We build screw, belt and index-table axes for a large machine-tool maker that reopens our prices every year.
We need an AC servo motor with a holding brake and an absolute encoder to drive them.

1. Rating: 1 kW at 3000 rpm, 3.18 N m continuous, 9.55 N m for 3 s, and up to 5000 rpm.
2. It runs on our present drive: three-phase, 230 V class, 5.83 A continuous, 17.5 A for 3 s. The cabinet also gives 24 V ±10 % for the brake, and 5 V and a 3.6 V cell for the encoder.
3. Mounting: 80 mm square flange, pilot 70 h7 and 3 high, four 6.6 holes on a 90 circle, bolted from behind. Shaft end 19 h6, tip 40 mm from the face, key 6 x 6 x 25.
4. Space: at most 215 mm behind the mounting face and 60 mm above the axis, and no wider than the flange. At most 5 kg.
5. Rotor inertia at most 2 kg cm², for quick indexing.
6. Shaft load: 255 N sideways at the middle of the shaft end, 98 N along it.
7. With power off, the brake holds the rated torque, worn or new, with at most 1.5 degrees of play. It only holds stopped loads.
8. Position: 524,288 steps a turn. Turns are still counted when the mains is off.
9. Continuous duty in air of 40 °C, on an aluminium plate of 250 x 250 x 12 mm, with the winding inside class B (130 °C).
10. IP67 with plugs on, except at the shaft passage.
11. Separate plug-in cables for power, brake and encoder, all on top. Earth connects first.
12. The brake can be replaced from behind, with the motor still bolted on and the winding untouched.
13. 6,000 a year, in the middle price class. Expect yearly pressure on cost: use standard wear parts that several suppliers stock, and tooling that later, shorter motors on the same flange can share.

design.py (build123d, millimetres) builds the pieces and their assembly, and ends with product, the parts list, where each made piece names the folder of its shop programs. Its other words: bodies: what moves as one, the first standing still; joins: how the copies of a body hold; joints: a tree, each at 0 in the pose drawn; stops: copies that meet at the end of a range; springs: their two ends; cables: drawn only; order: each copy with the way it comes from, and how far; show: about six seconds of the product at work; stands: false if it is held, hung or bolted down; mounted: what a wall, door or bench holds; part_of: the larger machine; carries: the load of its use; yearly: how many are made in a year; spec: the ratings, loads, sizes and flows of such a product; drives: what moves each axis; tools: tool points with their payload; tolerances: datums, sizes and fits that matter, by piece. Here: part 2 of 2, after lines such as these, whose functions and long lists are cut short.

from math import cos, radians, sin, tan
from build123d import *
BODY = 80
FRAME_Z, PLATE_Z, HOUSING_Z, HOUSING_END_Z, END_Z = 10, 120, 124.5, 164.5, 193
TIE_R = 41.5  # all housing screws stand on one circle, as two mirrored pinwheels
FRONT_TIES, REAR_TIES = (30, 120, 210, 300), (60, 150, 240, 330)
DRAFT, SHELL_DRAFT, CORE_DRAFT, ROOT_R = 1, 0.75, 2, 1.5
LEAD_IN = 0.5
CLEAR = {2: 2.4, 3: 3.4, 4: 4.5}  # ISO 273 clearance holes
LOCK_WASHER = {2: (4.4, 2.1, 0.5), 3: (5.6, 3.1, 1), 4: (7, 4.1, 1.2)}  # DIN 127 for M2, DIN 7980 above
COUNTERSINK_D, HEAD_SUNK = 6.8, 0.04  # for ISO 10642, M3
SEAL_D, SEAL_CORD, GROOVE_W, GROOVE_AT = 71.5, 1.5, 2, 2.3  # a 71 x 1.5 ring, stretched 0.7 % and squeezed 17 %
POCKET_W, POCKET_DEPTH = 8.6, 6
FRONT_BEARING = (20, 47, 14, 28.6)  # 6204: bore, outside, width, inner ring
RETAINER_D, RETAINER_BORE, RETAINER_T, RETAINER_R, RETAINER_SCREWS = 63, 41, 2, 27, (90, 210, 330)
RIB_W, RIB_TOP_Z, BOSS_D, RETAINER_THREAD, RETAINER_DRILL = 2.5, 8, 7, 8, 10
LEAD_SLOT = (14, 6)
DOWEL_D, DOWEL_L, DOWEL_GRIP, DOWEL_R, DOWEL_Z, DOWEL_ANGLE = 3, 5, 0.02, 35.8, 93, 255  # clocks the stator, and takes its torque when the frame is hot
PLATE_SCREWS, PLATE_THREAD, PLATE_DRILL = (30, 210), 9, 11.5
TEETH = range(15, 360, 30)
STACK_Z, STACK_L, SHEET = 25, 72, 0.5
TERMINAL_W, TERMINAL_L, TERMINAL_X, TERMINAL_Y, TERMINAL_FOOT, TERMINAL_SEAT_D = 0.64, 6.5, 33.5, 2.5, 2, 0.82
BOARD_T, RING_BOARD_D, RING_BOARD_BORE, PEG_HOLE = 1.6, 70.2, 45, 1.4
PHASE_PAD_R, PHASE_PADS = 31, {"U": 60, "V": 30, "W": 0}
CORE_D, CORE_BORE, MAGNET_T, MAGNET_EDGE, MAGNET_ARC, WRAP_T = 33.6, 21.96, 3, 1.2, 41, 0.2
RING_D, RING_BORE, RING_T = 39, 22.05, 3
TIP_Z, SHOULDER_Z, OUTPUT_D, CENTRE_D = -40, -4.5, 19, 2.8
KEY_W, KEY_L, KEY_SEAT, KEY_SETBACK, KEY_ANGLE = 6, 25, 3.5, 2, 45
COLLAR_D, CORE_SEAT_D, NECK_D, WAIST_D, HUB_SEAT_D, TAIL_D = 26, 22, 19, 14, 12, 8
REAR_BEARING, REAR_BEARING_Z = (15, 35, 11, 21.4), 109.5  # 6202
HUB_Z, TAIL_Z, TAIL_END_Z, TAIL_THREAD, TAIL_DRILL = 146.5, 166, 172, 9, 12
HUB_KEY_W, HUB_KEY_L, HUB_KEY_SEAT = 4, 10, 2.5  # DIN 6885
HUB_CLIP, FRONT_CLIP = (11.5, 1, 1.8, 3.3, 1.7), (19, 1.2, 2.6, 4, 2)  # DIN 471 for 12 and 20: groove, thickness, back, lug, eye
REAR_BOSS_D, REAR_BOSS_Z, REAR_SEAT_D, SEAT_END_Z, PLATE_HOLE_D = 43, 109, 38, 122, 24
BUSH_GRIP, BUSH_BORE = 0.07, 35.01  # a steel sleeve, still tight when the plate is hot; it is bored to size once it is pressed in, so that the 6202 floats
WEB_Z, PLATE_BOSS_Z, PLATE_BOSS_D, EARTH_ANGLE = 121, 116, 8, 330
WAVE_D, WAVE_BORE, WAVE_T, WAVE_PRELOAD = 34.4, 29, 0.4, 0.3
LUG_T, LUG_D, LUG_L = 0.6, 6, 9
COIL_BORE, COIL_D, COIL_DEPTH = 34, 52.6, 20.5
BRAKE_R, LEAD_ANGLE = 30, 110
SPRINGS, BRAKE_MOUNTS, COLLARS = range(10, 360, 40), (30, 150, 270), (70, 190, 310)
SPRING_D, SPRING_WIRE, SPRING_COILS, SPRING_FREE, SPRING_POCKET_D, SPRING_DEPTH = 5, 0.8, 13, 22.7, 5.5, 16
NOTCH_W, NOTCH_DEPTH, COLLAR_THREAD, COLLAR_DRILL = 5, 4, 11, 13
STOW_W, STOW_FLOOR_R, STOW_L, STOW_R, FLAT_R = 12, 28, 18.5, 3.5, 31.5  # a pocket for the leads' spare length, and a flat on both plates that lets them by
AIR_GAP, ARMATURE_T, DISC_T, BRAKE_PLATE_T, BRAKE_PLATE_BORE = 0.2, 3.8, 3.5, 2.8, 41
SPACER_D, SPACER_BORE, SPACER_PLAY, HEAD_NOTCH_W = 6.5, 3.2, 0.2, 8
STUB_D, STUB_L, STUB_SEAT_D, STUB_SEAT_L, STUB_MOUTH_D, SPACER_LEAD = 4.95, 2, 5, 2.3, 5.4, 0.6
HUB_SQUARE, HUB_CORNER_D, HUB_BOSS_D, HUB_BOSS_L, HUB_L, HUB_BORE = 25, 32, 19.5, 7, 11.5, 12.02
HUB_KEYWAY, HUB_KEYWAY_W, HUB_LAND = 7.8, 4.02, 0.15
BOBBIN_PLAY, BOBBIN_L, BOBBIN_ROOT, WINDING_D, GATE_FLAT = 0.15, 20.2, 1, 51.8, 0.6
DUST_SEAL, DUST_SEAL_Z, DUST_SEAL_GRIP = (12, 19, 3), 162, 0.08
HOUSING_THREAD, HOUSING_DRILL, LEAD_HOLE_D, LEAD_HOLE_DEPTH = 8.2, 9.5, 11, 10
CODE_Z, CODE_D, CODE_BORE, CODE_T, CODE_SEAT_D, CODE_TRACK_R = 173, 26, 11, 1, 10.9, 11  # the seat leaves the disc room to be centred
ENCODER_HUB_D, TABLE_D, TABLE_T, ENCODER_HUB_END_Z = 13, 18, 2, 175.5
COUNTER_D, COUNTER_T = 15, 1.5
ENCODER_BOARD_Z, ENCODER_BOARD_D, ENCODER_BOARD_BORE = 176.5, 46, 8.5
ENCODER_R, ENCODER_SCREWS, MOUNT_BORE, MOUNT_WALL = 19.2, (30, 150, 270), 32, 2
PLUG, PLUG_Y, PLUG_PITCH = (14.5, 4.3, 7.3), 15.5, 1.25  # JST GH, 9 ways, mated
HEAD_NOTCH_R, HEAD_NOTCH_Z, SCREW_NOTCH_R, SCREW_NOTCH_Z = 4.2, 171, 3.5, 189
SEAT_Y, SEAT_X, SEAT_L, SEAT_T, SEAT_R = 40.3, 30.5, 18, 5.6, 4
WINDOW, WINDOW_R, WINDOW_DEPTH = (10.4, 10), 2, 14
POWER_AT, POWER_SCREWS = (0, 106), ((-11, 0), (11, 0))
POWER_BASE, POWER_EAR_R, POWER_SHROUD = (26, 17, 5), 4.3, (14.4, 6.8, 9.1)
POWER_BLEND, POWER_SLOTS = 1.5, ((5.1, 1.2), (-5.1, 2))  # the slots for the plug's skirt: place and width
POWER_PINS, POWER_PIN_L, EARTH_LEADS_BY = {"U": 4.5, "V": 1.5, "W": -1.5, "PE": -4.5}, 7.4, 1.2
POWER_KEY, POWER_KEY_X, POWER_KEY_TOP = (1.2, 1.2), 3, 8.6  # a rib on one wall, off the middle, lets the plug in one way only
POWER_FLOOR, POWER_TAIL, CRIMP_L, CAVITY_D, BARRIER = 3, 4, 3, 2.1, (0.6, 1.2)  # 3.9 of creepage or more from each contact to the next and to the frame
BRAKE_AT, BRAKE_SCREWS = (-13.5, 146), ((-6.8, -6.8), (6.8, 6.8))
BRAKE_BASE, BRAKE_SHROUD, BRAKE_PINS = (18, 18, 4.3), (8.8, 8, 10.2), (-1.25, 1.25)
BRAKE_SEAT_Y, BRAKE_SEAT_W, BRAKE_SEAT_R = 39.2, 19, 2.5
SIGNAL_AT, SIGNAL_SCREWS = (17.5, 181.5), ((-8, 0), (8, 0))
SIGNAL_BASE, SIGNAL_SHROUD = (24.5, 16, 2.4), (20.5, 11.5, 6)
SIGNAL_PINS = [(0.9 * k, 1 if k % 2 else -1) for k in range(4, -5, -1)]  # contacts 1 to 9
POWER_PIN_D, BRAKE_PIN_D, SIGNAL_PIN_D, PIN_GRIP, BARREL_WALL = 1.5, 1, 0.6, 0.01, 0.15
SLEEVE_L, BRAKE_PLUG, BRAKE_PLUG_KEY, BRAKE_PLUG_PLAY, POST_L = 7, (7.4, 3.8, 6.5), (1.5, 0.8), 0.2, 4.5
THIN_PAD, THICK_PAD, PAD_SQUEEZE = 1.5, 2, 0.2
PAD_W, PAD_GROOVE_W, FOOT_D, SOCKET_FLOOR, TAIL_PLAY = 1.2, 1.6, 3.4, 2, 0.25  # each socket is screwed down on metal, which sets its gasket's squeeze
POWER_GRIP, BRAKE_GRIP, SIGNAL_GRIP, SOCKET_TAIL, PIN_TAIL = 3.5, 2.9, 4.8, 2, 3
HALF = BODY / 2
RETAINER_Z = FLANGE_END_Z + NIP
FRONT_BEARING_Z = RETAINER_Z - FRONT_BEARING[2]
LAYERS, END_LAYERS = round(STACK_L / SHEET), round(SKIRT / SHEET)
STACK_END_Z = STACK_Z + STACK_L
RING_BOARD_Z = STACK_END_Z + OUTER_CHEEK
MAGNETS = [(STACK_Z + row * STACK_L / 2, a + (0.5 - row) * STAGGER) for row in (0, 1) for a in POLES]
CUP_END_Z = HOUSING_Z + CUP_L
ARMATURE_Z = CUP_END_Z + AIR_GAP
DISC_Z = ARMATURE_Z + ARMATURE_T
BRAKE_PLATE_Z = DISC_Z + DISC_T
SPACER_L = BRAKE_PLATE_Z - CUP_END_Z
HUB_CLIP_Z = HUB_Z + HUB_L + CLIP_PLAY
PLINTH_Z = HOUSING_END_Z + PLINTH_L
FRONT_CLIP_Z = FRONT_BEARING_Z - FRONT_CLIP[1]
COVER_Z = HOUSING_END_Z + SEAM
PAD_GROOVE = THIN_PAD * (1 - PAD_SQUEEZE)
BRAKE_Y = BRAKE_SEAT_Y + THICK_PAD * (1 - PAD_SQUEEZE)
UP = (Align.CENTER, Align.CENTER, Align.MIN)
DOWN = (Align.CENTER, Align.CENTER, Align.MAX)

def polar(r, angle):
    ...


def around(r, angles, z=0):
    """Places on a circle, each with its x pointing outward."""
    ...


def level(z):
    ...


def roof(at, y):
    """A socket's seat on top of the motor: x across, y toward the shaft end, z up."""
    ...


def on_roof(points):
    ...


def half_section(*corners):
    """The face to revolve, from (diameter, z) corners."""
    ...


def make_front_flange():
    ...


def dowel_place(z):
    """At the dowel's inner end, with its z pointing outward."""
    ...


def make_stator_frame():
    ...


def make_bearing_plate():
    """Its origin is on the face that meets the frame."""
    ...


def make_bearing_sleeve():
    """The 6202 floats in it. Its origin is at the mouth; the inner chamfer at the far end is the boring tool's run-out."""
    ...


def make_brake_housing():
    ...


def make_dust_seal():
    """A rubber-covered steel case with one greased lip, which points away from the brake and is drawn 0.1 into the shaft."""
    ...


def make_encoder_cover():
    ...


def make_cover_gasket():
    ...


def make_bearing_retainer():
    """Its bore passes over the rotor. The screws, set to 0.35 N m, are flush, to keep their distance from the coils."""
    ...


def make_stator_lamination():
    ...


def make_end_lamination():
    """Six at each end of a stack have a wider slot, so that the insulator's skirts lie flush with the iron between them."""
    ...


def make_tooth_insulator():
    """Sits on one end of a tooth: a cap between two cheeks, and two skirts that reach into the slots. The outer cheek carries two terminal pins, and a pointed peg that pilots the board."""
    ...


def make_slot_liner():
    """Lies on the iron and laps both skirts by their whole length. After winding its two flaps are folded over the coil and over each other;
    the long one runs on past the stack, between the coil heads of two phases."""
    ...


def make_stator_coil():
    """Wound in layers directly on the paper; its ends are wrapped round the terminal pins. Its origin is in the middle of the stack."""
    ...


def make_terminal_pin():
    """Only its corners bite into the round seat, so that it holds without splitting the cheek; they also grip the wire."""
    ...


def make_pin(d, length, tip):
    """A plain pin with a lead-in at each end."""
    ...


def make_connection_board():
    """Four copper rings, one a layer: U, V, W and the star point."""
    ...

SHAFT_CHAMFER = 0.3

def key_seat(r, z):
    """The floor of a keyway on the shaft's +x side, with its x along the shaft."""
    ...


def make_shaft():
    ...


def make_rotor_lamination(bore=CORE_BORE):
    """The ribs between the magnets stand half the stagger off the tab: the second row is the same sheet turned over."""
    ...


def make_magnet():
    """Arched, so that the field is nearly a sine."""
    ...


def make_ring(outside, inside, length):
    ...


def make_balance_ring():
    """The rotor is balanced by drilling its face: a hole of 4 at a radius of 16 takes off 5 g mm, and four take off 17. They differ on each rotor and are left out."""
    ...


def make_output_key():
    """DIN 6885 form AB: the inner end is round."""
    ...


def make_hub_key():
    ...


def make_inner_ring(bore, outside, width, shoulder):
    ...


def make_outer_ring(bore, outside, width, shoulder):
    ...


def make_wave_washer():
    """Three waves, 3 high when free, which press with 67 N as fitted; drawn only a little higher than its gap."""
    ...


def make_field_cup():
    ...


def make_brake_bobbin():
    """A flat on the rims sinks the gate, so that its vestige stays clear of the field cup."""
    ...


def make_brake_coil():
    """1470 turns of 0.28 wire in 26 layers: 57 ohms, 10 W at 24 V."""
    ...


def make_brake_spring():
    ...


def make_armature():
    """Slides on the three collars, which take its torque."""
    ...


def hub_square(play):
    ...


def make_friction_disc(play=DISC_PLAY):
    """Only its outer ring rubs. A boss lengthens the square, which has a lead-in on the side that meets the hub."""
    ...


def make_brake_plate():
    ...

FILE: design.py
def make_brake_collar():
    """Its stub stands in the field cup, and its shoulder on the pole face sets the gap."""
    with BuildPart() as collar:
        revolve(half_section((SPACER_BORE, -STUB_L), (STUB_D - 2 * SHAFT_CHAMFER, -STUB_L), (STUB_D, SHAFT_CHAMFER - STUB_L), (STUB_D, 0), (SPACER_D, 0),
                             (SPACER_D, SPACER_L - SPACER_LEAD), (SPACER_D - SPACER_LEAD, SPACER_L), (SPACER_BORE, SPACER_L)))
    return collar.part


def make_brake_hub():
    with BuildPart() as hub:
        Cylinder(HUB_BOSS_D / 2, HUB_BOSS_L, align=UP)
        with BuildSketch(level(HUB_BOSS_L)):
            add(hub_square(0))
        extrude(amount=HUB_L - HUB_BOSS_L - LEAD_IN)
        # Lead-ins: for the disc, behind a land for the punch, and for the shaft
        with BuildSketch(level(HUB_L - LEAD_IN)):
            add(hub_square(-2 * HUB_LAND))
        extrude(amount=LEAD_IN, taper=45)
        Hole(HUB_BORE / 2)
        Cone(HUB_BORE / 2 + LEAD_IN, HUB_BORE / 2 - LEAD_IN, 2 * LEAD_IN, align=UP, mode=Mode.SUBTRACT)
        Box(HUB_KEYWAY, HUB_KEYWAY_W, HUB_L, align=(Align.MIN, Align.CENTER, Align.MIN), mode=Mode.SUBTRACT)
    return hub.part


def make_circlip(groove, thick, back, lug, eye):
    with BuildPart() as clip:
        with BuildSketch():
            with Locations((back / 4, 0)):
                Circle(groove / 2 + 0.75 * back)
            with GridLocations(0, 1.25 * lug, 1, 2), Locations((-(groove + lug) / 2 + 0.3, 0)):
                Circle(lug / 2)
                Circle(eye / 2, mode=Mode.SUBTRACT)
            Circle(groove / 2, mode=Mode.SUBTRACT)
            Rectangle(groove, lug / 3, align=(Align.MAX, Align.CENTER), mode=Mode.SUBTRACT)
        extrude(amount=thick)
    return clip.part


# ---------------------------------------------------------------- encoder


def make_encoder_hub():
    """It slides onto the shaft's tail, which pilots it, and the centre bolt clamps it on the end face."""
    start = TAIL_Z + LEAD_IN
    table, top, floor = CODE_Z - start, ENCODER_HUB_END_Z - start, TAIL_END_Z - start
    with BuildPart() as hub:
        revolve(half_section((TAIL_D + 2 * SHAFT_CHAMFER, 0), (ENCODER_HUB_D, 0), (ENCODER_HUB_D, table - TABLE_T), (TABLE_D, table - TABLE_T), (TABLE_D, table), (CODE_SEAT_D, table),
                             (CODE_SEAT_D, top - SHAFT_CHAMFER), (CODE_SEAT_D - 2 * SHAFT_CHAMFER, top), (CLEAR[4], top), (CLEAR[4], floor), (TAIL_D, floor), (TAIL_D, SHAFT_CHAMFER)))
    return hub.part


def make_encoder_mount():
    """Shuts the code disc in against dust and light, and holds the board at its reading distance."""
    height = ENCODER_BOARD_Z - PLINTH_Z
    with BuildPart() as mount:
        with BuildSketch():
            Circle(MOUNT_BORE / 2 + MOUNT_WALL + 0.2)
            with Locations(*around(ENCODER_R, ENCODER_SCREWS)):
                Circle(BOSS_D / 2)
        extrude(amount=height, taper=DRAFT)
        with BuildSketch():
            Circle(MOUNT_BORE / 2)
            with Locations(*around(ENCODER_R, ENCODER_SCREWS)):
                Circle(CLEAR[3] / 2 + 0.1)
        extrude(amount=height, taper=DRAFT, mode=Mode.SUBTRACT)
    return mount.part


def make_encoder_board():
    with BuildPart() as board:
        Cylinder(ENCODER_BOARD_D / 2, BOARD_T, align=UP)
        Hole(ENCODER_BOARD_BORE / 2)
        with Locations(*around(ENCODER_R, ENCODER_SCREWS)):
            Hole(1.6)
    return board.part


def make_encoder_plug():
    with BuildPart() as plug:
        Box(PLUG[0], PLUG[1], PLUG[2] * 0.6, align=UP)
        Box(PLUG[0] - 2, PLUG[1] - 1, PLUG[2], align=UP)
        with Locations((0, -PLUG[1] / 2 + 0.5, 0)):
            Box(PLUG[0] / 3, 1, PLUG[2] - 1, align=UP)
    return plug.part


# ---------------------------------------------------------------- sockets: z up from the underside, y toward the shaft end


def power_opening(grown):
    with BuildSketch(mode=Mode.PRIVATE) as opening:
        SlotOverall(*(side + 2 * grown for side in LEAD_SLOT))
    return opening.sketch


def signal_opening(grown):
    with BuildSketch(mode=Mode.PRIVATE) as opening:
        RectangleRounded(*(side + 2 * grown for side in WINDOW), WINDOW_R + grown)
    return opening.sketch


def make_power_socket():
    (w, d, high), base = POWER_SHROUD, POWER_BASE[2]
    pins = [(x, 0) for x in POWER_PINS.values()]
    with BuildPart() as socket:
        with BuildSketch() as foot:
            RectangleRounded(*POWER_BASE[:2], 1.2)
            with Locations(*POWER_SCREWS):
                Circle(POWER_EAR_R)
            fillet([v for v in foot.vertices() if 1 < abs(v.Y) < POWER_EAR_R], POWER_BLEND)
        extrude(amount=base)
        fillet(socket.edges().group_by(Axis.Z)[-1], 0.3)
        with BuildSketch():
            RectangleRounded(w, d, 0.6)
        extrude(amount=high)
        extrude(power_opening(PAD_GROOVE_W), amount=PAD_GROOVE, mode=Mode.SUBTRACT)
        extrude(Pos(0, 0, -POWER_TAIL) * power_opening(-TAIL_PLAY), amount=POWER_TAIL + PAD_GROOVE)
        with BuildSketch(level(high)):
            RectangleRounded(w - 1.2, d - 1.2, 0.3)
        extrude(amount=POWER_FLOOR - high, mode=Mode.SUBTRACT)
        # The key, and barriers between the pins
        with Locations((POWER_KEY_X, d / 2 - 0.6, POWER_FLOOR)):
            Box(*POWER_KEY, POWER_KEY_TOP - POWER_FLOOR, align=(Align.CENTER, Align.MAX, Align.MIN))
        with Locations(*[((a + b) / 2, 0, POWER_FLOOR) for (a, _), (b, _) in zip(pins, pins[1:])]):
            Box(BARRIER[0], d - 1, BARRIER[1], align=UP)
        # Slots for the plug's skirt, and holes for its two screws
        with BuildSketch(level(base)):
            for y, width in POWER_SLOTS:
                with Locations((0, y)):
                    SlotOverall(w + width, width)
            with Locations((11, -6), (-11, 6)):
                Circle(1)
        extrude(amount=-3, mode=Mode.SUBTRACT)
        with Locations(*[(x, y, base) for x, y in POWER_SCREWS]):
            CounterBoreHole(1.1, 2.6, base - POWER_GRIP)
        # Each crimp barrel lies deep in a cavity of its own
        with Locations(*pins):
            Hole((POWER_PIN_D - PIN_GRIP) / 2)
            with Locations((0, 0, CRIMP_L / 2)):
                Cylinder(CAVITY_D / 2, POWER_TAIL + CRIMP_L, align=DOWN, mode=Mode.SUBTRACT)
    return socket.part


def brake_plug_outline(play):
    (w, d, _), (key_w, key_h) = BRAKE_PLUG, BRAKE_PLUG_KEY
    with BuildSketch(mode=Mode.PRIVATE) as shape:
        Rectangle(w + play, d + play)
        with Locations((0, d / 2)):
            Rectangle(key_w + play, 2 * key_h + play)
    return shape.sketch


def make_brake_plug():
    """Its origin is at the end where the leads enter; a rib polarises it."""
    with BuildPart() as plug:
        extrude(brake_plug_outline(0), amount=BRAKE_PLUG[2])
        chamfer(plug.edges().group_by(Axis.Z)[-1], 0.3)
        with Locations(*[(x, 0) for x in BRAKE_PINS]):
            Hole((BRAKE_PIN_D - PIN_GRIP) / 2)
    return plug.part


def make_brake_socket():
    (w, d, high), base = BRAKE_SHROUD, BRAKE_BASE[2]
    with BuildPart() as socket:
        with BuildSketch():
            RectangleRounded(*BRAKE_BASE[:2], 2)
        extrude(amount=base)
        with BuildSketch(level(base)):
            RectangleRounded(w + 3, d + 3, 3)
            with Locations(*[(1.2 * x, 1.2 * y) for x, y in on_roof(BRAKE_SCREWS)]):
                RectangleRounded(7.6, 7.6, 2.4)
        extrude(amount=BRAKE_GRIP - base, mode=Mode.SUBTRACT)
        with BuildSketch(level(BRAKE_GRIP)):
            RectangleRounded(w, d, 1.5)
        extrude(amount=high - BRAKE_GRIP, taper=3)
        fillet(socket.edges().group_by(Axis.Z)[-1], 0.6)
        with BuildSketch(level(high)):
            RectangleRounded(w - 2.2, d - 2.4, 0.5)
        extrude(amount=BRAKE_GRIP - high, mode=Mode.SUBTRACT)
        # A sleeve lines the lead hole, and takes the plug of the coil's leads
        Cylinder(LEAD_HOLE_D / 2 - TAIL_PLAY, SLEEVE_L, align=DOWN)
        extrude(Pos(0, 0, -SLEEVE_L) * brake_plug_outline(BRAKE_PLUG_PLAY), amount=BRAKE_PLUG[2], mode=Mode.SUBTRACT)
        with Locations(*on_roof(BRAKE_SCREWS)):
            Cylinder(FOOT_D / 2, BRAKE_Y - BRAKE_SEAT_Y, align=DOWN)
            Hole(1.1)
        with Locations(*[(x, 0) for x in BRAKE_PINS]):
            Hole((BRAKE_PIN_D - PIN_GRIP) / 2)
    return socket.part


def make_encoder_socket():
    (w, d, high), base = SIGNAL_SHROUD, SIGNAL_BASE[2]
    with BuildPart() as socket:
        with BuildSketch():
            RectangleRounded(*SIGNAL_BASE[:2], 3)
        extrude(amount=base)
        with BuildSketch():
            RectangleRounded(w, d, 2)
        extrude(amount=high)
        extrude(signal_opening(PAD_GROOVE_W), amount=PAD_GROOVE, mode=Mode.SUBTRACT)
        extrude(Pos(0, 0, -SOCKET_TAIL) * signal_opening(-TAIL_PLAY), amount=SOCKET_TAIL + PAD_GROOVE)
        with BuildSketch(level(high)):
            RectangleRounded(11, 7.5, 1)
        extrude(amount=SOCKET_FLOOR - high, mode=Mode.SUBTRACT)
        # Latch recesses in the long sides, and a guide pip at each corner
        with BuildSketch(level(high)):
            with GridLocations(0, d, 1, 2):
                Rectangle(11, 1.2)
        extrude(amount=base + 0.8 - high, mode=Mode.SUBTRACT)
        with Locations((0, 0, high)), GridLocations(w - 3.4, d - 3.4, 2, 2):
            Cone(1.1, 0.8, 0.5, align=UP)
        with Locations(*[(x, y, high) for x, y in SIGNAL_SCREWS]):
            CounterBoreHole(1.1, 2.1, high - SIGNAL_GRIP)
        with Locations(*SIGNAL_PINS):
            Hole((SIGNAL_PIN_D - PIN_GRIP) / 2)
    return socket.part


def make_contact(d, high, barrel_from, barrel_to):
    """Crimped on its lead, then pressed in from below up to its barrel; the barb that keeps it there is not drawn."""
    with BuildPart() as pin:
        with Locations((0, 0, barrel_from)):
            Cylinder(d / 2, high - barrel_from, align=UP)
            Cylinder(d / 2 + BARREL_WALL, barrel_to - barrel_from, align=UP)
        chamfer(pin.edges().sort_by(Axis.Z)[-1], d / 4)
    return pin.part


def make_pad(opening):
    with BuildPart() as pad:
        with BuildSketch():
            add(opening(PAD_W))
            add(opening(0), mode=Mode.SUBTRACT)
        extrude(amount=THIN_PAD)
    return pad.part


def make_brake_pad():
    with BuildPart() as pad:
        with BuildSketch():
            RectangleRounded(BRAKE_BASE[0] - 0.4, BRAKE_BASE[1] - 0.4, 2)
            Circle(LEAD_HOLE_D / 2, mode=Mode.SUBTRACT)
            with Locations(*on_roof(BRAKE_SCREWS)):
                Circle(FOOT_D / 2, mode=Mode.SUBTRACT)
        extrude(amount=THICK_PAD)
    return pad.part


# ---------------------------------------------------------------- standard parts


def make_cap_screw(d, length):
    """ISO 4762."""
    head, key = {3: (5.5, 2.5), 4: (7, 3)}[d]
    with BuildPart() as screw:
        revolve(half_section((0, -length), (0.76 * d, -length), (d, 0.12 * d - length), (d, 0), (head, 0), (head, 0.9 * d), (head - 0.18 * d, d), (0, d)))
        with BuildSketch(level(d)):
            RegularPolygon(key / 2, 6, major_radius=False)
        extrude(amount=-0.55 * d, mode=Mode.SUBTRACT)
        revolve(half_section((0, d), (1.2 * key, d), (0, d - 0.6 * key)), mode=Mode.SUBTRACT)
    return screw.part


def make_pan_screw(d, length):
    """ISO 7045."""
    head, high = {2: (4, 1.6), 3: (5.6, 2.4)}[d]
    with BuildPart() as screw:
        Cylinder(head / 2, high, align=UP)
        fillet(screw.edges().sort_by(Axis.Z)[-1], 0.55 * high)
        revolve(half_section((0, -length), (0.76 * d, -length), (d, 0.12 * d - length), (d, 0), (0, 0)))
        with BuildSketch(level(high)):
            Rectangle(head / 2, d / 5)
            Rectangle(d / 5, head / 2)
        extrude(amount=-0.6 * high, mode=Mode.SUBTRACT)
    return screw.part


def make_countersunk_screw(length):
    """ISO 10642, M3."""
    with BuildPart() as screw:
        revolve(half_section((0, -length), (2.4, -length), (3, 0.3 - length), (3, -1.86), (6.72, 0), (0, 0)))
        with BuildSketch():
            RegularPolygon(1, 6, major_radius=False)
        extrude(amount=-1.3, mode=Mode.SUBTRACT)
    return screw.part


def make_lock_washer(d):
    outside, _, thick = LOCK_WASHER[d]
    with BuildPart() as washer:
        add(make_ring(*LOCK_WASHER[d]))
        Box(outside, 0.4, 2 * thick, align=(Align.MIN, Align.CENTER, Align.CENTER), mode=Mode.SUBTRACT)
    return washer.part


def make_o_ring():
    with BuildPart() as ring:
        Torus((SEAL_D + SEAL_CORD) / 2, SEAL_CORD / 2)
    return ring.part


def make_earth_lug():
    with BuildPart() as lug:
        with BuildSketch():
            Circle(LUG_D / 2)
            Rectangle(2.6, LUG_L, align=(Align.CENTER, Align.MIN))
            Circle(1.6, mode=Mode.SUBTRACT)
        extrude(amount=LUG_T)
        with BuildSketch(Plane.XZ.offset(-LUG_L)):
            with Locations((0, 1.3)):
                Circle(1.25)
        extrude(amount=4)
    return lug.part


# ---------------------------------------------------------------- assembly

MOTOR = Plane((0, 0, HALF), x_dir=(-1, 0, 0), z_dir=(0, 1, 0)).location
ROTOR = MOTOR * Rot(0, 0, KEY_ANGLE)
FLIP = Rot(180, 0, 0)
POWER_SEAT, BRAKE_SEAT, SIGNAL_SEAT = (MOTOR * roof(at, y).location for at, y in ((POWER_AT, HALF), (BRAKE_AT, BRAKE_Y), (SIGNAL_AT, SEAT_Y)))
EARTH = MOTOR * around(BRAKE_R, [EARTH_ANGLE], PLATE_BOSS_Z)[0] * FLIP


def at(z):
    return MOTOR * Pos(0, 0, z)


def turning(z):
    return ROTOR * Pos(0, 0, z)


def circle(r, angles, z):
    return [MOTOR * place for place in around(r, angles, z)]


if __name__ == "__main__":
    stator_sheet, rotor_sheet, insulator, liner, coil = make_stator_lamination(), make_rotor_lamination(), make_tooth_insulator(), make_slot_liner(), make_stator_coil()
    magnet, balance_ring, o_ring, spring, collar = make_magnet(), make_balance_ring(), make_o_ring(), make_brake_spring(), make_brake_collar()
    end_sheet, terminal, socket_screw = make_end_lamination(), make_terminal_pin(), make_pan_screw(2, 8)
    middle, crimp = STACK_Z + STACK_L / 2, (-CRIMP_L / 2, CRIMP_L / 2)
    assembly = Compound(children=[
        at(0) * make_front_flange(),  # Front flange-1
        at(FRAME_Z) * make_stator_frame(),  # Stator frame-1
        at(PLATE_Z) * make_bearing_plate(),  # Bearing plate-1
        at(REAR_BOSS_Z) * make_bearing_sleeve(),  # Bearing sleeve-1
        *[place * make_countersunk_screw(12) for place in circle(TIE_R, PLATE_SCREWS, HOUSING_Z - HEAD_SUNK)],  # Plate screw
        MOTOR * dowel_place(DOWEL_Z) * make_pin(DOWEL_D, DOWEL_L, DOWEL_D / 10),  # Stator dowel-1
        at(HOUSING_Z) * make_brake_housing(),  # Brake housing-1
        at(DUST_SEAL_Z) * make_dust_seal(),  # Dust seal-1
        at(COVER_Z) * make_encoder_cover(),  # Encoder cover-1
        at(HOUSING_END_Z) * make_cover_gasket(),  # Cover gasket-1
        *[at(z) * o_ring for z in (FRAME_Z + GROOVE_AT, PLATE_Z - GROOVE_AT, HOUSING_Z + GROOVE_AT)],  # O-ring
        *[place * FLIP * make_cap_screw(4, 12) for place in circle(TIE_R, FRONT_TIES, POCKET_DEPTH)],  # Flange screw
        *[place * make_lock_washer(4) for place in circle(TIE_R, REAR_TIES, HOUSING_END_Z)],  # Lock washer
        *[place * make_cap_screw(4, 55) for place in circle(TIE_R, REAR_TIES, HOUSING_END_Z + LOCK_WASHER[4][2])],  # Housing screw
        *[place * make_pan_screw(3, 30) for place in circle(TIE_R, FRONT_TIES, SCREW_NOTCH_Z)],  # Cover screw
        at(FRONT_BEARING_Z) * make_outer_ring(*FRONT_BEARING),  # Front bearing outer ring-1
        turning(FRONT_BEARING_Z) * make_inner_ring(*FRONT_BEARING),  # Front bearing inner ring-1
        turning(FRONT_CLIP_Z) * make_circlip(*FRONT_CLIP),  # Bearing circlip-1
        at(RETAINER_Z) * make_bearing_retainer(),  # Bearing retainer-1
        *[place * make_countersunk_screw(8) for place in circle(RETAINER_R, RETAINER_SCREWS, RETAINER_Z + RETAINER_T - HEAD_SUNK)],  # Retainer screw
        at(REAR_BEARING_Z) * make_outer_ring(*REAR_BEARING),  # Rear bearing outer ring-1
        turning(REAR_BEARING_Z) * make_inner_ring(*REAR_BEARING),  # Rear bearing inner ring-1
        at(REAR_BEARING_Z + REAR_BEARING[2] - WAVE_PRELOAD / 2) * make_wave_washer(),  # Wave washer-1
        *[place * Pos(0, 0, k * SHEET) * stator_sheet for place in circle(0, TEETH, STACK_Z) for k in range(END_LAYERS, LAYERS - END_LAYERS)],  # Stator lamination
        *[place * Pos(0, 0, k * SHEET) * end_sheet for place in circle(0, TEETH, STACK_Z) for k in (*range(END_LAYERS), *range(LAYERS - END_LAYERS, LAYERS))],  # End lamination
        *[place * side * Pos(0, 0, STACK_L / 2) * insulator for place in circle(0, TEETH, middle) for side in (FLIP, Location())],  # Tooth insulator
        *[place * side * liner for place in circle(0, TEETH, middle) for side in (FLIP, Location())],  # Slot liner
        *[place * coil for place in circle(0, TEETH, middle)],  # Stator coil
        *[place * Pos(0, y) * terminal for place in circle(TERMINAL_X, TEETH, STACK_END_Z + TERMINAL_FOOT) for y in (TERMINAL_Y, -TERMINAL_Y)],  # Terminal pin

        at(RING_BOARD_Z) * make_connection_board(),  # Connection board-1
        turning(0) * make_shaft(),  # Shaft-1
        ROTOR * key_seat(OUTPUT_D / 2 - KEY_SEAT, TIP_Z + KEY_SETBACK).location * make_output_key(),  # Output key-1
        *[turning(STACK_Z + k * SHEET) * (Location() if k < LAYERS / 2 else Pos(0, 0, SHEET) * FLIP) * rotor_sheet for k in range(LAYERS)],  # Rotor lamination
        *[turning(z) * Rot(0, 0, a) * magnet for z, a in MAGNETS],  # Magnet
        turning(STACK_Z) * make_ring(CORE_D + 2 * (MAGNET_T + WRAP_T), CORE_D + 2 * MAGNET_T, STACK_L),  # Magnet wrap-1
        *[turning(z) * balance_ring for z in (STACK_Z - RING_T, STACK_END_Z)],  # Balance ring
        at(HOUSING_Z) * make_field_cup(),  # Field cup-1
        at(CUP_END_Z - COIL_DEPTH) * make_brake_bobbin(),  # Brake bobbin-1
        at(CUP_END_Z - COIL_DEPTH + BOBBIN_ROOT) * make_brake_coil(),  # Brake coil-1
        *[place * spring for place in circle(BRAKE_R, SPRINGS, CUP_END_Z - SPRING_DEPTH)],  # Brake spring
        *[place * collar for place in circle(BRAKE_R, COLLARS, CUP_END_Z)],  # Brake collar
        at(ARMATURE_Z) * make_armature(),  # Armature-1
        turning(DISC_Z) * make_friction_disc(),  # Friction disc-1
        at(BRAKE_PLATE_Z) * make_brake_plate(),  # Brake plate-1
        *[place * make_countersunk_screw(20) for place in circle(BRAKE_R, COLLARS, BRAKE_PLATE_Z + BRAKE_PLATE_T - HEAD_SUNK)],  # Collar screw
        *[place * make_cap_screw(4, 35) for place in circle(BRAKE_R, BRAKE_MOUNTS, CUP_END_Z)],  # Brake screw
        ROTOR * key_seat(HUB_SEAT_D / 2 - HUB_KEY_SEAT, HUB_Z + HUB_L / 2).location * make_hub_key(),  # Hub key-1
        turning(HUB_Z) * make_brake_hub(),  # Brake hub-1
        turning(HUB_CLIP_Z) * make_circlip(*HUB_CLIP),  # Hub circlip-1
        turning(TAIL_Z + LEAD_IN) * make_encoder_hub(),  # Encoder hub-1
        turning(CODE_Z) * make_ring(CODE_D, CODE_BORE, CODE_T),  # Code disc-1
        turning(CODE_Z + CODE_T) * make_ring(COUNTER_D, CODE_BORE, COUNTER_T),  # Counter magnet-1
        turning(ENCODER_HUB_END_Z) * make_cap_screw(4, 10),  # Centre bolt-1
        at(PLINTH_Z) * make_encoder_mount(),  # Encoder mount-1
        at(ENCODER_BOARD_Z) * make_encoder_board(),  # Encoder board-1
        at(ENCODER_BOARD_Z + BOARD_T) * Pos(0, PLUG_Y) * make_encoder_plug(),  # Encoder plug-1
        *[place * make_pan_screw(3, 16) for place in circle(ENCODER_R, ENCODER_SCREWS, ENCODER_BOARD_Z + BOARD_T)],  # Encoder screw
        EARTH * make_earth_lug(),  # Earth lug-1
        EARTH * Pos(0, 0, LUG_T) * make_lock_washer(3),  # Earth washer-1
        EARTH * Pos(0, 0, LUG_T + LOCK_WASHER[3][2]) * make_pan_screw(3, 6),  # Earth screw-1
        POWER_SEAT * make_power_socket(),  # Power socket-1
        BRAKE_SEAT * make_brake_socket(),  # Brake socket-1
        SIGNAL_SEAT * make_encoder_socket(),  # Encoder socket-1
        POWER_SEAT * make_pad(power_opening),  # Power socket gasket-1
        BRAKE_SEAT * Pos(0, 0, BRAKE_SEAT_Y - BRAKE_Y) * make_brake_pad(),  # Brake socket gasket-1
        SIGNAL_SEAT * make_pad(signal_opening),  # Encoder socket gasket-1
        *[POWER_SEAT * Pos(POWER_PINS[phase], 0) * make_contact(POWER_PIN_D, POWER_PIN_L, *crimp) for phase in PHASE_PADS],  # Power contact
        POWER_SEAT * Pos(POWER_PINS["PE"], 0) * make_contact(POWER_PIN_D, POWER_PIN_L + EARTH_LEADS_BY, *crimp),  # Earth contact-1
        *[BRAKE_SEAT * Pos(x, 0, -POST_L) * make_pin(BRAKE_PIN_D, POST_L + BRAKE_SHROUD[2] - 3, BRAKE_PIN_D / 4) for x in BRAKE_PINS],  # Brake contact
        BRAKE_SEAT * Pos(0, 0, -SLEEVE_L) * make_brake_plug(),  # Brake plug-1
        *[SIGNAL_SEAT * Pos(x, y) * make_contact(SIGNAL_PIN_D, SIGNAL_SHROUD[2] - 0.5, -PIN_TAIL, -SOCKET_TAIL) for x, y in SIGNAL_PINS],  # Encoder contact
        *[POWER_SEAT * Pos(x, y, POWER_GRIP) * make_pan_screw(2, 6) for x, y in POWER_SCREWS],  # Short socket screw
        *[BRAKE_SEAT * Pos(x, y, BRAKE_GRIP) * make_lock_washer(2) for x, y in on_roof(BRAKE_SCREWS)],  # Socket washer
        *[BRAKE_SEAT * Pos(x, y, BRAKE_GRIP + LOCK_WASHER[2][2]) * socket_screw for x, y in on_roof(BRAKE_SCREWS)],  # Socket screw
        *[SIGNAL_SEAT * Pos(x, y, SIGNAL_GRIP) * socket_screw for x, y in SIGNAL_SCREWS],  # Black socket screw
    ])


def copies(name, count, first=1):
    return [f"{name}-{k}" for k in range(first, first + count)]


def made(folder, material, finish, **more):
    return {"folder": folder, "material": material, "finish": finish, **more}


def bought(name, material, finish, grams, **more):
    return {"bought": name, "material": material, "finish": finish, "grams": grams, **more}


def point(x, y, z):
    """From the motor's frame to the product's."""
    return [round(-x, 3), round(z, 3), round(y + HALF, 3)]


def way(x, y, z):
    return [round(-x, 3), round(z, 3), round(y, 3)]


def outward(angle):
    return way(*polar(1, angle), 0)


def lead(d, colour, *stations):
    return {"d": d, "finish": f"{colour} plastic", "through": [["housing", point(*p), way(*w)] for p, w in stations]}


def put(names, side=None, travel=None, **more):
    step = {"put": names if isinstance(names, list) else [names], **more}
    return {**step, "from": side, "travel": travel} if side else step


FRONT, REAR, ABOVE, BELOW = [0, -1, 0], [0, 1, 0], [0, 0, 1], [0, 0, -1]
BLACK = "#141416 paint"
MIDDLE_LAYERS = LAYERS - 2 * END_LAYERS
SEGMENTS = [[*copies("End lamination", END_LAYERS, 1 + 2 * t * END_LAYERS), *copies("Stator lamination", MIDDLE_LAYERS, 1 + t * MIDDLE_LAYERS),
             *copies("End lamination", END_LAYERS, 1 + (2 * t + 1) * END_LAYERS)] for t in range(len(TEETH))]
CORE = copies("Rotor lamination", LAYERS)
TERMINALS = [copies("Terminal pin", 2, 2 * t + 1) for t in range(len(TEETH))]
POWER_CONTACTS = [*copies("Power contact", len(PHASE_PADS)), "Earth contact-1"]
PAD_Z = RING_BOARD_Z + BOARD_T
SLACK_Z, SLACK_R = PAD_Z + 5, {"U": 24, "V": 25.8, "W": 27.6, "PE": 29.4}
PLUG_Z = ENCODER_BOARD_Z + BOARD_T + PLUG[2]
LOOP_X, LOOP_Z = SIGNAL_AT[0] / 2, PLUG_Z + 3


def turned_by(angle, x, y, z):
    return x * cos(radians(angle)) - y * sin(radians(angle)), x * sin(radians(angle)) + y * cos(radians(angle)), z


def clockwise(r, angle, z):
    return turned_by(angle, r, 0, z), turned_by(angle, 0, -1, 0)


def power_lead(pin, colour, start, angle):
    """Its spare length lies round the rear bearing's boss from that angle on, laced to the others; then it rises into its contact."""
    r, x = SLACK_R[pin], POWER_PINS[pin]
    return lead(1.5, colour, *start, *[clockwise(r, a, SLACK_Z) for a in range(angle, -211, -30)], ((x - 5, r - 1, POWER_AT[1] + 1.5), (1, 0.2, -0.25)),
                *[((x, y, POWER_AT[1]), (0, 1, 0)) for y in (r + 4.5, HALF - CRIMP_L / 2)])


def phase_lead(phase, colour):
    angle = PHASE_PADS[phase]
    return power_lead(phase, colour, [((*polar(PHASE_PAD_R, angle), PAD_Z), (0, 0, 1)), clockwise(PHASE_PAD_R - 1.5, angle - 12, SLACK_Z + 0.5)], angle - 60)


def earth_lead():
    return power_lead("PE", "green", [(turned_by(EARTH_ANGLE, BRAKE_R, -LUG_L, PLATE_BOSS_Z - 1.3), turned_by(EARTH_ANGLE, 0, -1, 0))], EARTH_ANGLE - 420)


def brake_lead(colour, k):
    """Leaves the coil by the notch in the field cup, lies in its pocket in two oval turns, and rises into the plug."""
    side, front, back, wide = (k - 0.5) * 2.2, CUP_END_Z - STOW_L + 1.5, CUP_END_Z - 4, 3.5
    oval = [(-wide, front + wide, 0, -1), (0, front, 1, 0), (wide, front + wide, 0, 1), (wide, back - wide, 0, 1), (0, back, -1, 0), (-wide, back - wide, 0, -1)]
    turns = [((STOW_FLOOR_R + 1.5 + 1.1 * k + 0.37 * n, v, z), (0, dv, dz)) for n, (v, z, dv, dz) in enumerate([*oval, *oval[:3]])]
    stations = [((WINDING_D / 2, side, CUP_END_Z - NOTCH_DEPTH / 2), (1, 0, 0)), ((STOW_FLOOR_R + 1 + 0.6 * k, side, back - 1), (0, -0.2, -1)), *turns]
    return lead(1, colour, *[(turned_by(LEAD_ANGLE, *p), turned_by(LEAD_ANGLE, *w)) for p, w in stations], ((BRAKE_AT[0] + BRAKE_PINS[1 - k], BRAKE_Y - SLEEVE_L, BRAKE_AT[1]), (0, 1, 0)))


def encoder_lead(colour, ways, x, y):
    """From the plug, that many ways off its middle, round a flat loop to its contact; the loop lets the cover come off far enough to unplug it."""
    start, (end_x, end_z) = ways * PLUG_PITCH, (SIGNAL_AT[0] + x, SIGNAL_AT[1] - y)
    r = LOOP_X - start
    return lead(0.7, colour, ((start, PLUG_Y, PLUG_Z), (0, 0, 1)), ((start, PLUG_Y - 3, LOOP_Z), (0, -1, 0)), ((start, 0, LOOP_Z), (0, -1, 0)), ((LOOP_X, -r, LOOP_Z), (1, 0, 0)),
                ((LOOP_X + r, 0, LOOP_Z), (0, 1, 0)), ((end_x, PLUG_Y, LOOP_Z), (0, 1, 0)), ((end_x, 27, end_z), (0, 1, 0)), ((end_x, SEAT_Y - PIN_TAIL, end_z), (0, 1, 0)))


def stacked(sheets):
    return [put(sheets[0]), *[put(sheet, REAR, 2) for sheet in sheets[1:]]]


def wound_segment(t):
    return {"group": f"segment {t + 1}", "steps": [
        *stacked(SEGMENTS[t]),
        put(f"Tooth insulator-{2 * t + 1}", FRONT, 10), put(f"Tooth insulator-{2 * t + 2}", REAR, 10), put(TERMINALS[t], REAR, 10),
        put(copies("Slot liner", 2, 2 * t + 1), REAR, STACK_L + 15),
        put(f"Stator coil-{t + 1}", in_place="wound")]}


def socket_steps(name, contacts, *more):
    return {"group": name.lower(), "steps": [put(f"{name}-1"), put(f"{name} gasket-1", BELOW, 12), put(contacts, BELOW, 20), *more]}


product = {
    "name": "AC servo motor with brake, 1 kW, 80 mm frame",
    "yearly": 6000,
    "pieces": {
        # It and the brake housing are too thick at their corners for pressure die casting, and are poured
        "Front flange": made("front_flange", "aluminium A356", "aluminium", inside=BLACK),
        "Stator frame": made("stator_frame", "aluminium 6063-T6", BLACK),
        "Bearing plate": made("bearing_plate", "aluminium A380", BLACK),
        "Bearing sleeve": made("bearing_sleeve", "structural steel S355", "steel"),
        "Brake housing": made("brake_housing", "aluminium A356", BLACK),
        "Encoder cover": made("encoder_cover", "aluminium A380", BLACK),
        "Cover gasket": made("cover_gasket", "rubber NBR", "black rubber"),
        "Bearing retainer": made("bearing_retainer", "structural steel S355", "zinc steel"),
        # The strip comes with its insulating and bonding varnish. Only the stator's field alternates; the rotor's is steady, and its sheets are plain steel, which can be broached
        "Stator lamination": made("stator_lamination", "electrical steel M400-50A", "steel"),
        "End lamination": made("end_lamination", "electrical steel M400-50A", "steel"),
        "Rotor lamination": made("rotor_lamination", "steel DC01", "steel"),
        "Tooth insulator": made("tooth_insulator", "PBT-GF30 V0", "#e8dfb8 plastic"),
        "Connection board": made("connection_board", "FR4", "green plastic"),
        "Shaft": made("shaft", "steel C45", "steel"),
        "Balance ring": made("balance_ring", "brass C360", "brass"),
        "Field cup": made("field_cup", "mild steel S235", "zinc steel"),
        "Brake bobbin": made("brake_bobbin", "PBT-GF30 V0", "#e8dfb8 plastic"),
        "Brake spring": made("brake_spring", "spring steel", "steel"),
        "Brake collar": made("brake_collar", "free-cutting steel 11SMnPb30", "zinc steel"),
        "Armature": made("armature", "steel DC01", "blackened steel"),
        "Friction disc": made("friction_disc", "bakelite", "#5a4630 plastic"),
        "Brake plate": made("brake_plate", "steel DC01", "blackened steel"),
        "Brake hub": made("brake_hub", "sintered steel", "steel"),
        "Encoder hub": made("encoder_hub", "aluminium 6061-T6", "aluminium"),
        "Encoder mount": made("encoder_mount", "PPS-GF40", "black plastic"),
        "Encoder board": made("encoder_board", "FR4", "green plastic"),
        # Coils and wrap are bought as wire and tape, and wound in place
        "Stator coil": bought("enamelled copper wire 0.45, class F, 120 turns", "copper", "copper", 30),
        "Slot liner": bought("aramid slot paper 0.18", "card", "#efe6cf plastic", 0.4),
        "Terminal pin": bought("square terminal pin 0.64 x 6.5, tinned", "brass C260", "tin", 0.02),
        "Magnet": bought("NdFeB arc magnet N45SH, 36 x 12.5 x 3, nickel-plated", "steel", "nickel", 8),
        "Magnet wrap": bought("glass-fibre banding tape 0.2, resin-bonded", "glass", "clear", 3),
        "Brake coil": bought("enamelled copper wire 0.28, 1470 turns: brake coil 24 V 10 W", "copper", "copper", 112),
        "Code disc": bought("reflective glass code disc 26 x 11 x 1, absolute track", "glass", "chrome", 1.1),
        # Sintered, so that its field at the Hall latch outweighs what strays along the shaft from the released brake
        "Counter magnet": bought("NdFeB ring magnet N35SH, 15 x 11 x 1.5, magnetised across, nickel-plated", "steel", "nickel", 0.9),
        "Encoder plug": bought("JST GH header BM09B with keyed plug GHR-09V", "PA6", "white plastic", 0.5),
        "Power socket": bought("motor power receptacle, 3 poles and leading earth, polarised, 250 V 12 A, 20 A for 10 s, IP67", "PBT-GF30 V0", "#222226 plastic", 3),
        "Brake socket": bought("brake receptacle, 2 poles, 24 V 3 A, IP67", "PBT-GF30 V0", "#222226 plastic", 2),
        "Encoder socket": bought("encoder receptacle, 9 poles, IP67", "PBT-GF30 V0", "#222226 plastic", 2),
        "Power contact": bought("crimp pin contact 1.5, gilt", "brass C260", "gold", 0.14),
        "Earth contact": bought("crimp pin contact 1.5, long, gilt", "brass C260", "gold", 0.16),
        "Brake contact": bought("double-ended pin contact 1.0, gilt", "brass C260", "gold", 0.07),
        "Brake plug": bought("polarised crimp plug, 2 ways, pitch 2.5, 3 A", "PA6", "white plastic", 0.2),
        "Encoder contact": bought("crimp pin contact 0.6, gilt", "brass C260", "gold", 0.02),
        "Power socket gasket": bought("panel gasket of the power receptacle", "rubber NBR", "black rubber", 0.2),
        "Brake socket gasket": bought("panel gasket of the brake receptacle", "rubber NBR", "black rubber", 0.5),
        "Encoder socket gasket": bought("panel gasket of the encoder receptacle", "rubber NBR", "black rubber", 0.2),
        "Earth lug": bought("ring terminal M3, crimped", "copper", "tin", 0.3),
        # Both bearings are sealed on both sides and greased for life
        "Front bearing outer ring": {"bought": "BEARING 6204", "grams": 75},
        "Front bearing inner ring": {"bought": "BEARING 6204", "grams": 31},
        "Rear bearing outer ring": {"bought": "BEARING 6202", "grams": 32},
        "Rear bearing inner ring": {"bought": "BEARING 6202", "grams": 13},
        "Wave washer": bought("bearing preload wave washer 34.4 x 29 x 0.4, 3 high", "spring steel", "blackened steel", 0.9, flexible=True),
        "Bearing circlip": bought("circlip DIN 471, 20 x 1.2", "spring steel", "blackened steel", 1.3, flexible=True),
        "Hub circlip": bought("circlip DIN 471, 12 x 1", "spring steel", "blackened steel", 0.5, flexible=True),
        "Output key": bought("parallel key DIN 6885 AB, 6 x 6 x 25", "steel C45", "steel", 6.8),
        "Hub key": bought("parallel key DIN 6885 A, 4 x 4 x 10", "steel C45", "steel", 1.1),
        "Lock washer": bought("spring washer DIN 7980, 4", "spring steel", "blackened steel", 0.2),
        "Earth washer": bought("spring washer DIN 7980, 3", "spring steel", "zinc steel", 0.1),
        "Socket washer": bought("spring washer DIN 127, 2", "spring steel", "nickel", 0.03),
        "Dust seal": bought("springless shaft sealing ring 12 x 19 x 3", "rubber NBR", "black rubber", 1.5),
        "Stator dowel": {"bought": "ISO2338 3x5"},
        "O-ring": {"bought": "ORING 71x1.5", "material": "rubber NBR"},
        "Flange screw": {"bought": "ISO4762 M4x12", "finish": "blackened steel"},
        "Housing screw": {"bought": "ISO4762 M4x55", "finish": "blackened steel"},
        "Cover screw": {"bought": "ISO7045 M3x30", "finish": "blackened steel"},
        "Retainer screw": {"bought": "ISO10642 M3x8"},
        "Plate screw": {"bought": "ISO10642 M3x12"},
        "Collar screw": {"bought": "ISO10642 M3x20"},
        "Brake screw": {"bought": "ISO4762 M4x35"},
        # A4-70 is not magnetic, and leads none of the brake's flux up to the Hall latch; it is set to 2 N m, and its thread locker takes an activator
        "Centre bolt": {"bought": "ISO4762 M4x10", "material": "stainless steel 316", "finish": "stainless steel"},
        "Encoder screw": {"bought": "ISO7045 M3x16"},
        "Earth screw": {"bought": "ISO7045 M3x6"},
        "Short socket screw": {"bought": "ISO7045 M2x6", "finish": "nickel"},
        "Socket screw": {"bought": "ISO7045 M2x8", "finish": "nickel"},
        "Black socket screw": {"bought": "ISO7045 M2x8", "finish": "blackened steel"},
    },
    "bodies": {
        "housing": ["Front flange-1", "Stator frame-1"],
        "rotor": ["Shaft-1", "Output key-1", *CORE, *copies("Magnet", 16), "Magnet wrap-1", *copies("Balance ring", 2), "Front bearing inner ring-1", "Rear bearing inner ring-1",
                  "Bearing circlip-1", "Hub key-1", "Brake hub-1", "Hub circlip-1", "Friction disc-1", "Encoder hub-1", "Code disc-1", "Counter magnet-1", "Centre bolt-1"],
        "armature": ["Armature-1"],
    },
    "joins": [
        # The stacks are bonded by their varnish
        *[[a, b, "glue"] for stack in (*SEGMENTS, CORE) for a, b in zip(stack, stack[1:])],
        # The closed ring is shrunk into the frame, with retaining compound, over its whole length
        *[[stack[-1], "Stator frame-1", "glue"] for stack in SEGMENTS],
        ["Stator dowel-1", "Stator frame-1", "press"], ["Bearing sleeve-1", "Bearing plate-1", "press"], ["Dust seal-1", "Brake housing-1", "press"],
        # Insulators and liners are held by the winding, and all is bonded by impregnating varnish
        *[[f"Tooth insulator-{2 * t + k + 1}", stack[-k], "glue"] for t, stack in enumerate(SEGMENTS) for k in (0, 1)],
        *[[f"Slot liner-{2 * t + k}", stack[LAYERS // 2], "glue"] for t, stack in enumerate(SEGMENTS) for k in (1, 2)],
        *[[f"Stator coil-{t + 1}", f"Tooth insulator-{2 * t + k}", "glue"] for t in range(len(TEETH)) for k in (1, 2)],
        *[[pin, other, how] for t, pins in enumerate(TERMINALS) for pin in pins
          for other, how in ((f"Tooth insulator-{2 * t + 2}", "press"), (f"Stator coil-{t + 1}", "solder"), ("Connection board-1", "solder"))],
        *[[name, "Shaft-1", "glue"] for name in copies("Balance ring", 2)],
        *[[name, "Shaft-1", "press"] for name in (CORE[0], CORE[-1], "Front bearing inner ring-1", "Rear bearing inner ring-1", "Output key-1")],
        *[[name, CORE[LAYERS // 4 if k < 8 else 3 * LAYERS // 4], "glue"] for k, name in enumerate(copies("Magnet", 16))],
        *[["Magnet wrap-1", name, "glue"] for name in copies("Magnet", 16)],
        ["Brake bobbin-1", "Field cup-1", "glue"], ["Brake coil-1", "Brake bobbin-1", "glue"],
        ["Code disc-1", "Encoder hub-1", "glue"], ["Counter magnet-1", "Encoder hub-1", "glue"],
        ["Encoder plug-1", "Encoder board-1", "solder"],
        ["Cover gasket-1", "Brake housing-1", "glue"], ["Centre bolt-1", "Shaft-1", "glue"],
        *[[pin, f"{kind} socket-1", "press"] for kind, pins in (("Power", POWER_CONTACTS), ("Brake", copies("Brake contact", 2)), ("Encoder", copies("Encoder contact", 9))) for pin in pins],
        *[[pin, "Brake plug-1", "press"] for pin in copies("Brake contact", 2)],
    ],
    "joints": [
        {"name": "output", "type": "hinge", "on": "housing", "moves": "rotor", "at": point(0, 0, 0), "axis": FRONT},
        {"name": "brake release", "type": "slide", "on": "housing", "moves": "armature", "at": point(0, 0, ARMATURE_Z), "axis": FRONT, "range": [0, AIR_GAP]},
    ],
    "stops": [{"joint": "brake release", "at": 0, "between": ["Armature-1", "Friction disc-1"]}, {"joint": "brake release", "at": AIR_GAP, "between": ["Armature-1", "Field cup-1"]}],
    "springs": [{"copy": f"Brake spring-{k + 1}", "from": ["housing", point(*polar(BRAKE_R, a), CUP_END_Z - SPRING_DEPTH)], "to": ["armature", point(*polar(BRAKE_R, a), ARMATURE_Z)]} for k, a in enumerate(SPRINGS)],
    "drives": [{"joint": "output", "by": ["Stator coil-1", "Magnet-1"], "rated": 3.18, "peak": 9.55, "speed": 30000, "brake": True}],
    "tools": [{"on": "Shaft-1", "at": point(0, 0, TIP_Z / 2), "payload_kg": 26}],
    "carries": [{"on": ["Shaft-1"], "newtons": 255}, {"on": ["Shaft-1"], "newtons": 98, "way": REAR}],
    # Rails, all from the drive's cabinet, where the fuses, the overload trip, the brake relay with its suppressor and the torque-off circuit are:
    #   U, V, W: inverter, 230 V class, 5.83 A rated and 17.5 A for 3 s -> power socket -> three 0.75 mm2 leads -> connection board -> terminal pins -> twelve coils
    #   earth: the power socket's long pin -> green lead -> lug and screw of its own on the bearing plate -> bare, screwed joints to the frame and the castings
    #   brake: 24 V, 0.42 A -> brake socket -> plug -> two leads -> brake coil; with no current it holds
    #   encoder: 5 V, 0.12 A, and a 3.6 V cell for the turn counter; clock and data pairs to the drive's serial input -> encoder socket -> nine wires -> plug J1 -> MOSFET Q2 against swapped leads
    #     each contact to the way of its number: 1 clock + blue, 2 data + green, 3 cell - brown, 4 0 V black, 5 shield grey, 6 clock - white, 7 data - yellow, 8 cell + orange, 9 5 V red
    "cables": [
        phase_lead("U", "red"), phase_lead("V", "white"), phase_lead("W", "black"), earth_lead(),
        *[brake_lead(colour, k) for k, colour in enumerate(("yellow", "blue"))],
        *[encoder_lead(colour, k - 4, *SIGNAL_PINS[k]) for k, colour in enumerate(("blue", "green", "brown", "black", "grey", "white", "yellow", "orange", "red"))],
    ],
    "order": [
        *[wound_segment(t) for t in range(len(TEETH))],
        {"group": "stator", "steps": [put("@segment 1"), *[put(f"@segment {t + 1}", REAR, 100) for t in range(1, len(TEETH))], put("Connection board-1", REAR, 10)]},
        {"group": "core", "steps": stacked(CORE)},
        {"group": "rotor", "steps": [
            put("Shaft-1"), put("Balance ring-1", REAR, 160), put("@core", REAR, 160),
            *[put(f"Magnet-{k + 1}", outward(KEY_ANGLE + a), 10) for k, (_, a) in enumerate(MAGNETS)], put("Balance ring-2", REAR, 90), put("Magnet wrap-1", in_place="wound"),
            put(["Rear bearing inner ring-1", "Rear bearing outer ring-1"], REAR, 70), put(["Front bearing inner ring-1", "Front bearing outer ring-1"], FRONT, 60), put("Bearing circlip-1", FRONT, 45)]},
        {"group": "front end", "steps": [
            put("Front flange-1"), put("O-ring-1", REAR, 10), put("@rotor", REAR, 60), put("Bearing retainer-1", REAR, 160), put(copies("Retainer screw", 3), REAR, 15)]},
        # The sleeve is pressed in rough-bored, and goes back to the lathe in its plate before rings and washer are fitted
        {"group": "rear end", "steps": [
            put("Bearing plate-1"), put("Bearing sleeve-1", FRONT, 20), put("O-ring-2", FRONT, 15), put("O-ring-3", REAR, 10), put("Wave washer-1", FRONT, 20),
            put("Earth lug-1", FRONT, 15), put("Earth washer-1", FRONT, 15), put("Earth screw-1", FRONT, 15)]},
        {"group": "brake winding", "steps": [put("Brake bobbin-1"), put("Brake coil-1", in_place="wound")]},
        {"group": "brake magnet", "steps": [put("Field cup-1"), put("@brake winding", REAR, 25), put(copies("Brake collar", 3), REAR, 10)]},
        {"group": "reader", "steps": [put("Encoder board-1"), put("Encoder plug-1", REAR, 10)]},
        socket_steps("Power socket", POWER_CONTACTS), socket_steps("Brake socket", copies("Brake contact", 2), put("Brake plug-1", BELOW, 12)), socket_steps("Encoder socket", copies("Encoder contact", 9)),
        {"group": "cover", "steps": [put("Encoder cover-1"), put("@encoder socket", ABOVE, 15), put(copies("Black socket screw", 2), ABOVE, 15)]},
        put("Stator frame-1"), put("Stator dowel-1", outward(DOWEL_ANGLE), 10), put("@stator", REAR, 110),
        # The four leads stand 80 or more out of the slot: their contacts are crimped on and pushed into the socket there, and the spare length is drawn back through the open rear
        put("@power socket", ABOVE, 15), put(copies("Short socket screw", 2), ABOVE, 15),
        # The earth lead reaches its screw with the plate held 80 off the frame. The rotor goes in last, so that a bearing is changed without touching a lead
        put("@rear end", REAR, 20), put(copies("Plate screw", 2), REAR, 20), put("@front end", FRONT, 170), put(copies("Flange screw", 4), FRONT, 20),
        # The brake is built on the shaft, so that the hub centres the disc before the springs clamp it
        put("Hub key-1", outward(KEY_ANGLE), 10), put("@brake magnet", REAR, 55), put(copies("Brake screw", 3), REAR, 40), put(copies("Brake spring", 9), REAR, 20), put("Armature-1", REAR, 30),
        put("Brake hub-1", REAR, 30), put("Friction disc-1", REAR, 25), put("Brake plate-1", REAR, 20), put(copies("Collar screw", 3), REAR, 25), put("Hub circlip-1", REAR, 20),
        # The coil's plug is passed out through the lead hole before the housing slides home, and goes into the socket 50 above its seat
        put("Brake housing-1", REAR, 55), put(copies("Lock washer", 4), REAR, 10), put(copies("Housing screw", 4), REAR, 60), put("Dust seal-1", REAR, 15),
        put("@brake socket", ABOVE, 15), put(copies("Socket washer", 2), ABOVE, 10), put(copies("Socket screw", 2), ABOVE, 15),
        # The hub is slid on and bolted against the applied brake. Only then is the code disc centred on its track to 0.005 while the shaft turns in its own bearings, and bonded
        put("Encoder hub-1", REAR, 12), put("Centre bolt-1", REAR, 15), put("Code disc-1", REAR, 10), put("Counter magnet-1", REAR, 10),
        put("Encoder mount-1", REAR, 20), put("@reader", REAR, 10), put(copies("Encoder screw", 3), REAR, 25),
        put("Cover gasket-1", REAR, 25), put("@cover", REAR, 30), put(copies("Cover screw", 4), REAR, 35), put("Output key-1", outward(KEY_ANGLE), 10),
    ],
    "show": [
        {"move": {"brake release": AIR_GAP}, "seconds": 0.5},
        {"move": {"output": 90}, "seconds": 0.8},
        {"move": {"output": 180}, "seconds": 0.8},
        {"move": {"output": 900}, "seconds": 2},
        {"move": {"output": 360}, "seconds": 1.5},
        {"move": {"brake release": 0}, "seconds": 0.5},
    ],
    "tolerances": {
        "Bearing plate": {"features": [{"at": [REAR_SEAT_D / 2, 0, (REAR_BOSS_Z + SEAT_END_Z) / 2 - PLATE_Z], "size": "H7"}]},
        "Bearing sleeve": {"features": [{"at": [(REAR_SEAT_D + BUSH_GRIP) / 2, 0, (SEAT_END_Z - REAR_BOSS_Z) / 2], "size": "js6"}]},
    },
    "stands": False,
    "mounted": ["Front flange-1"],
    "part_of": "machine axis",
    "spec": {
        "size": [BODY, END_Z - TIP_Z, 91], "grams": 4000, "volts": 230, "watts": 1000, "ip": 67,
        "mates": [["Front flange-1", "PCD 90"]],
        "loads": [{"joint": "output", "newton_metres": 9.55}],
    },
}
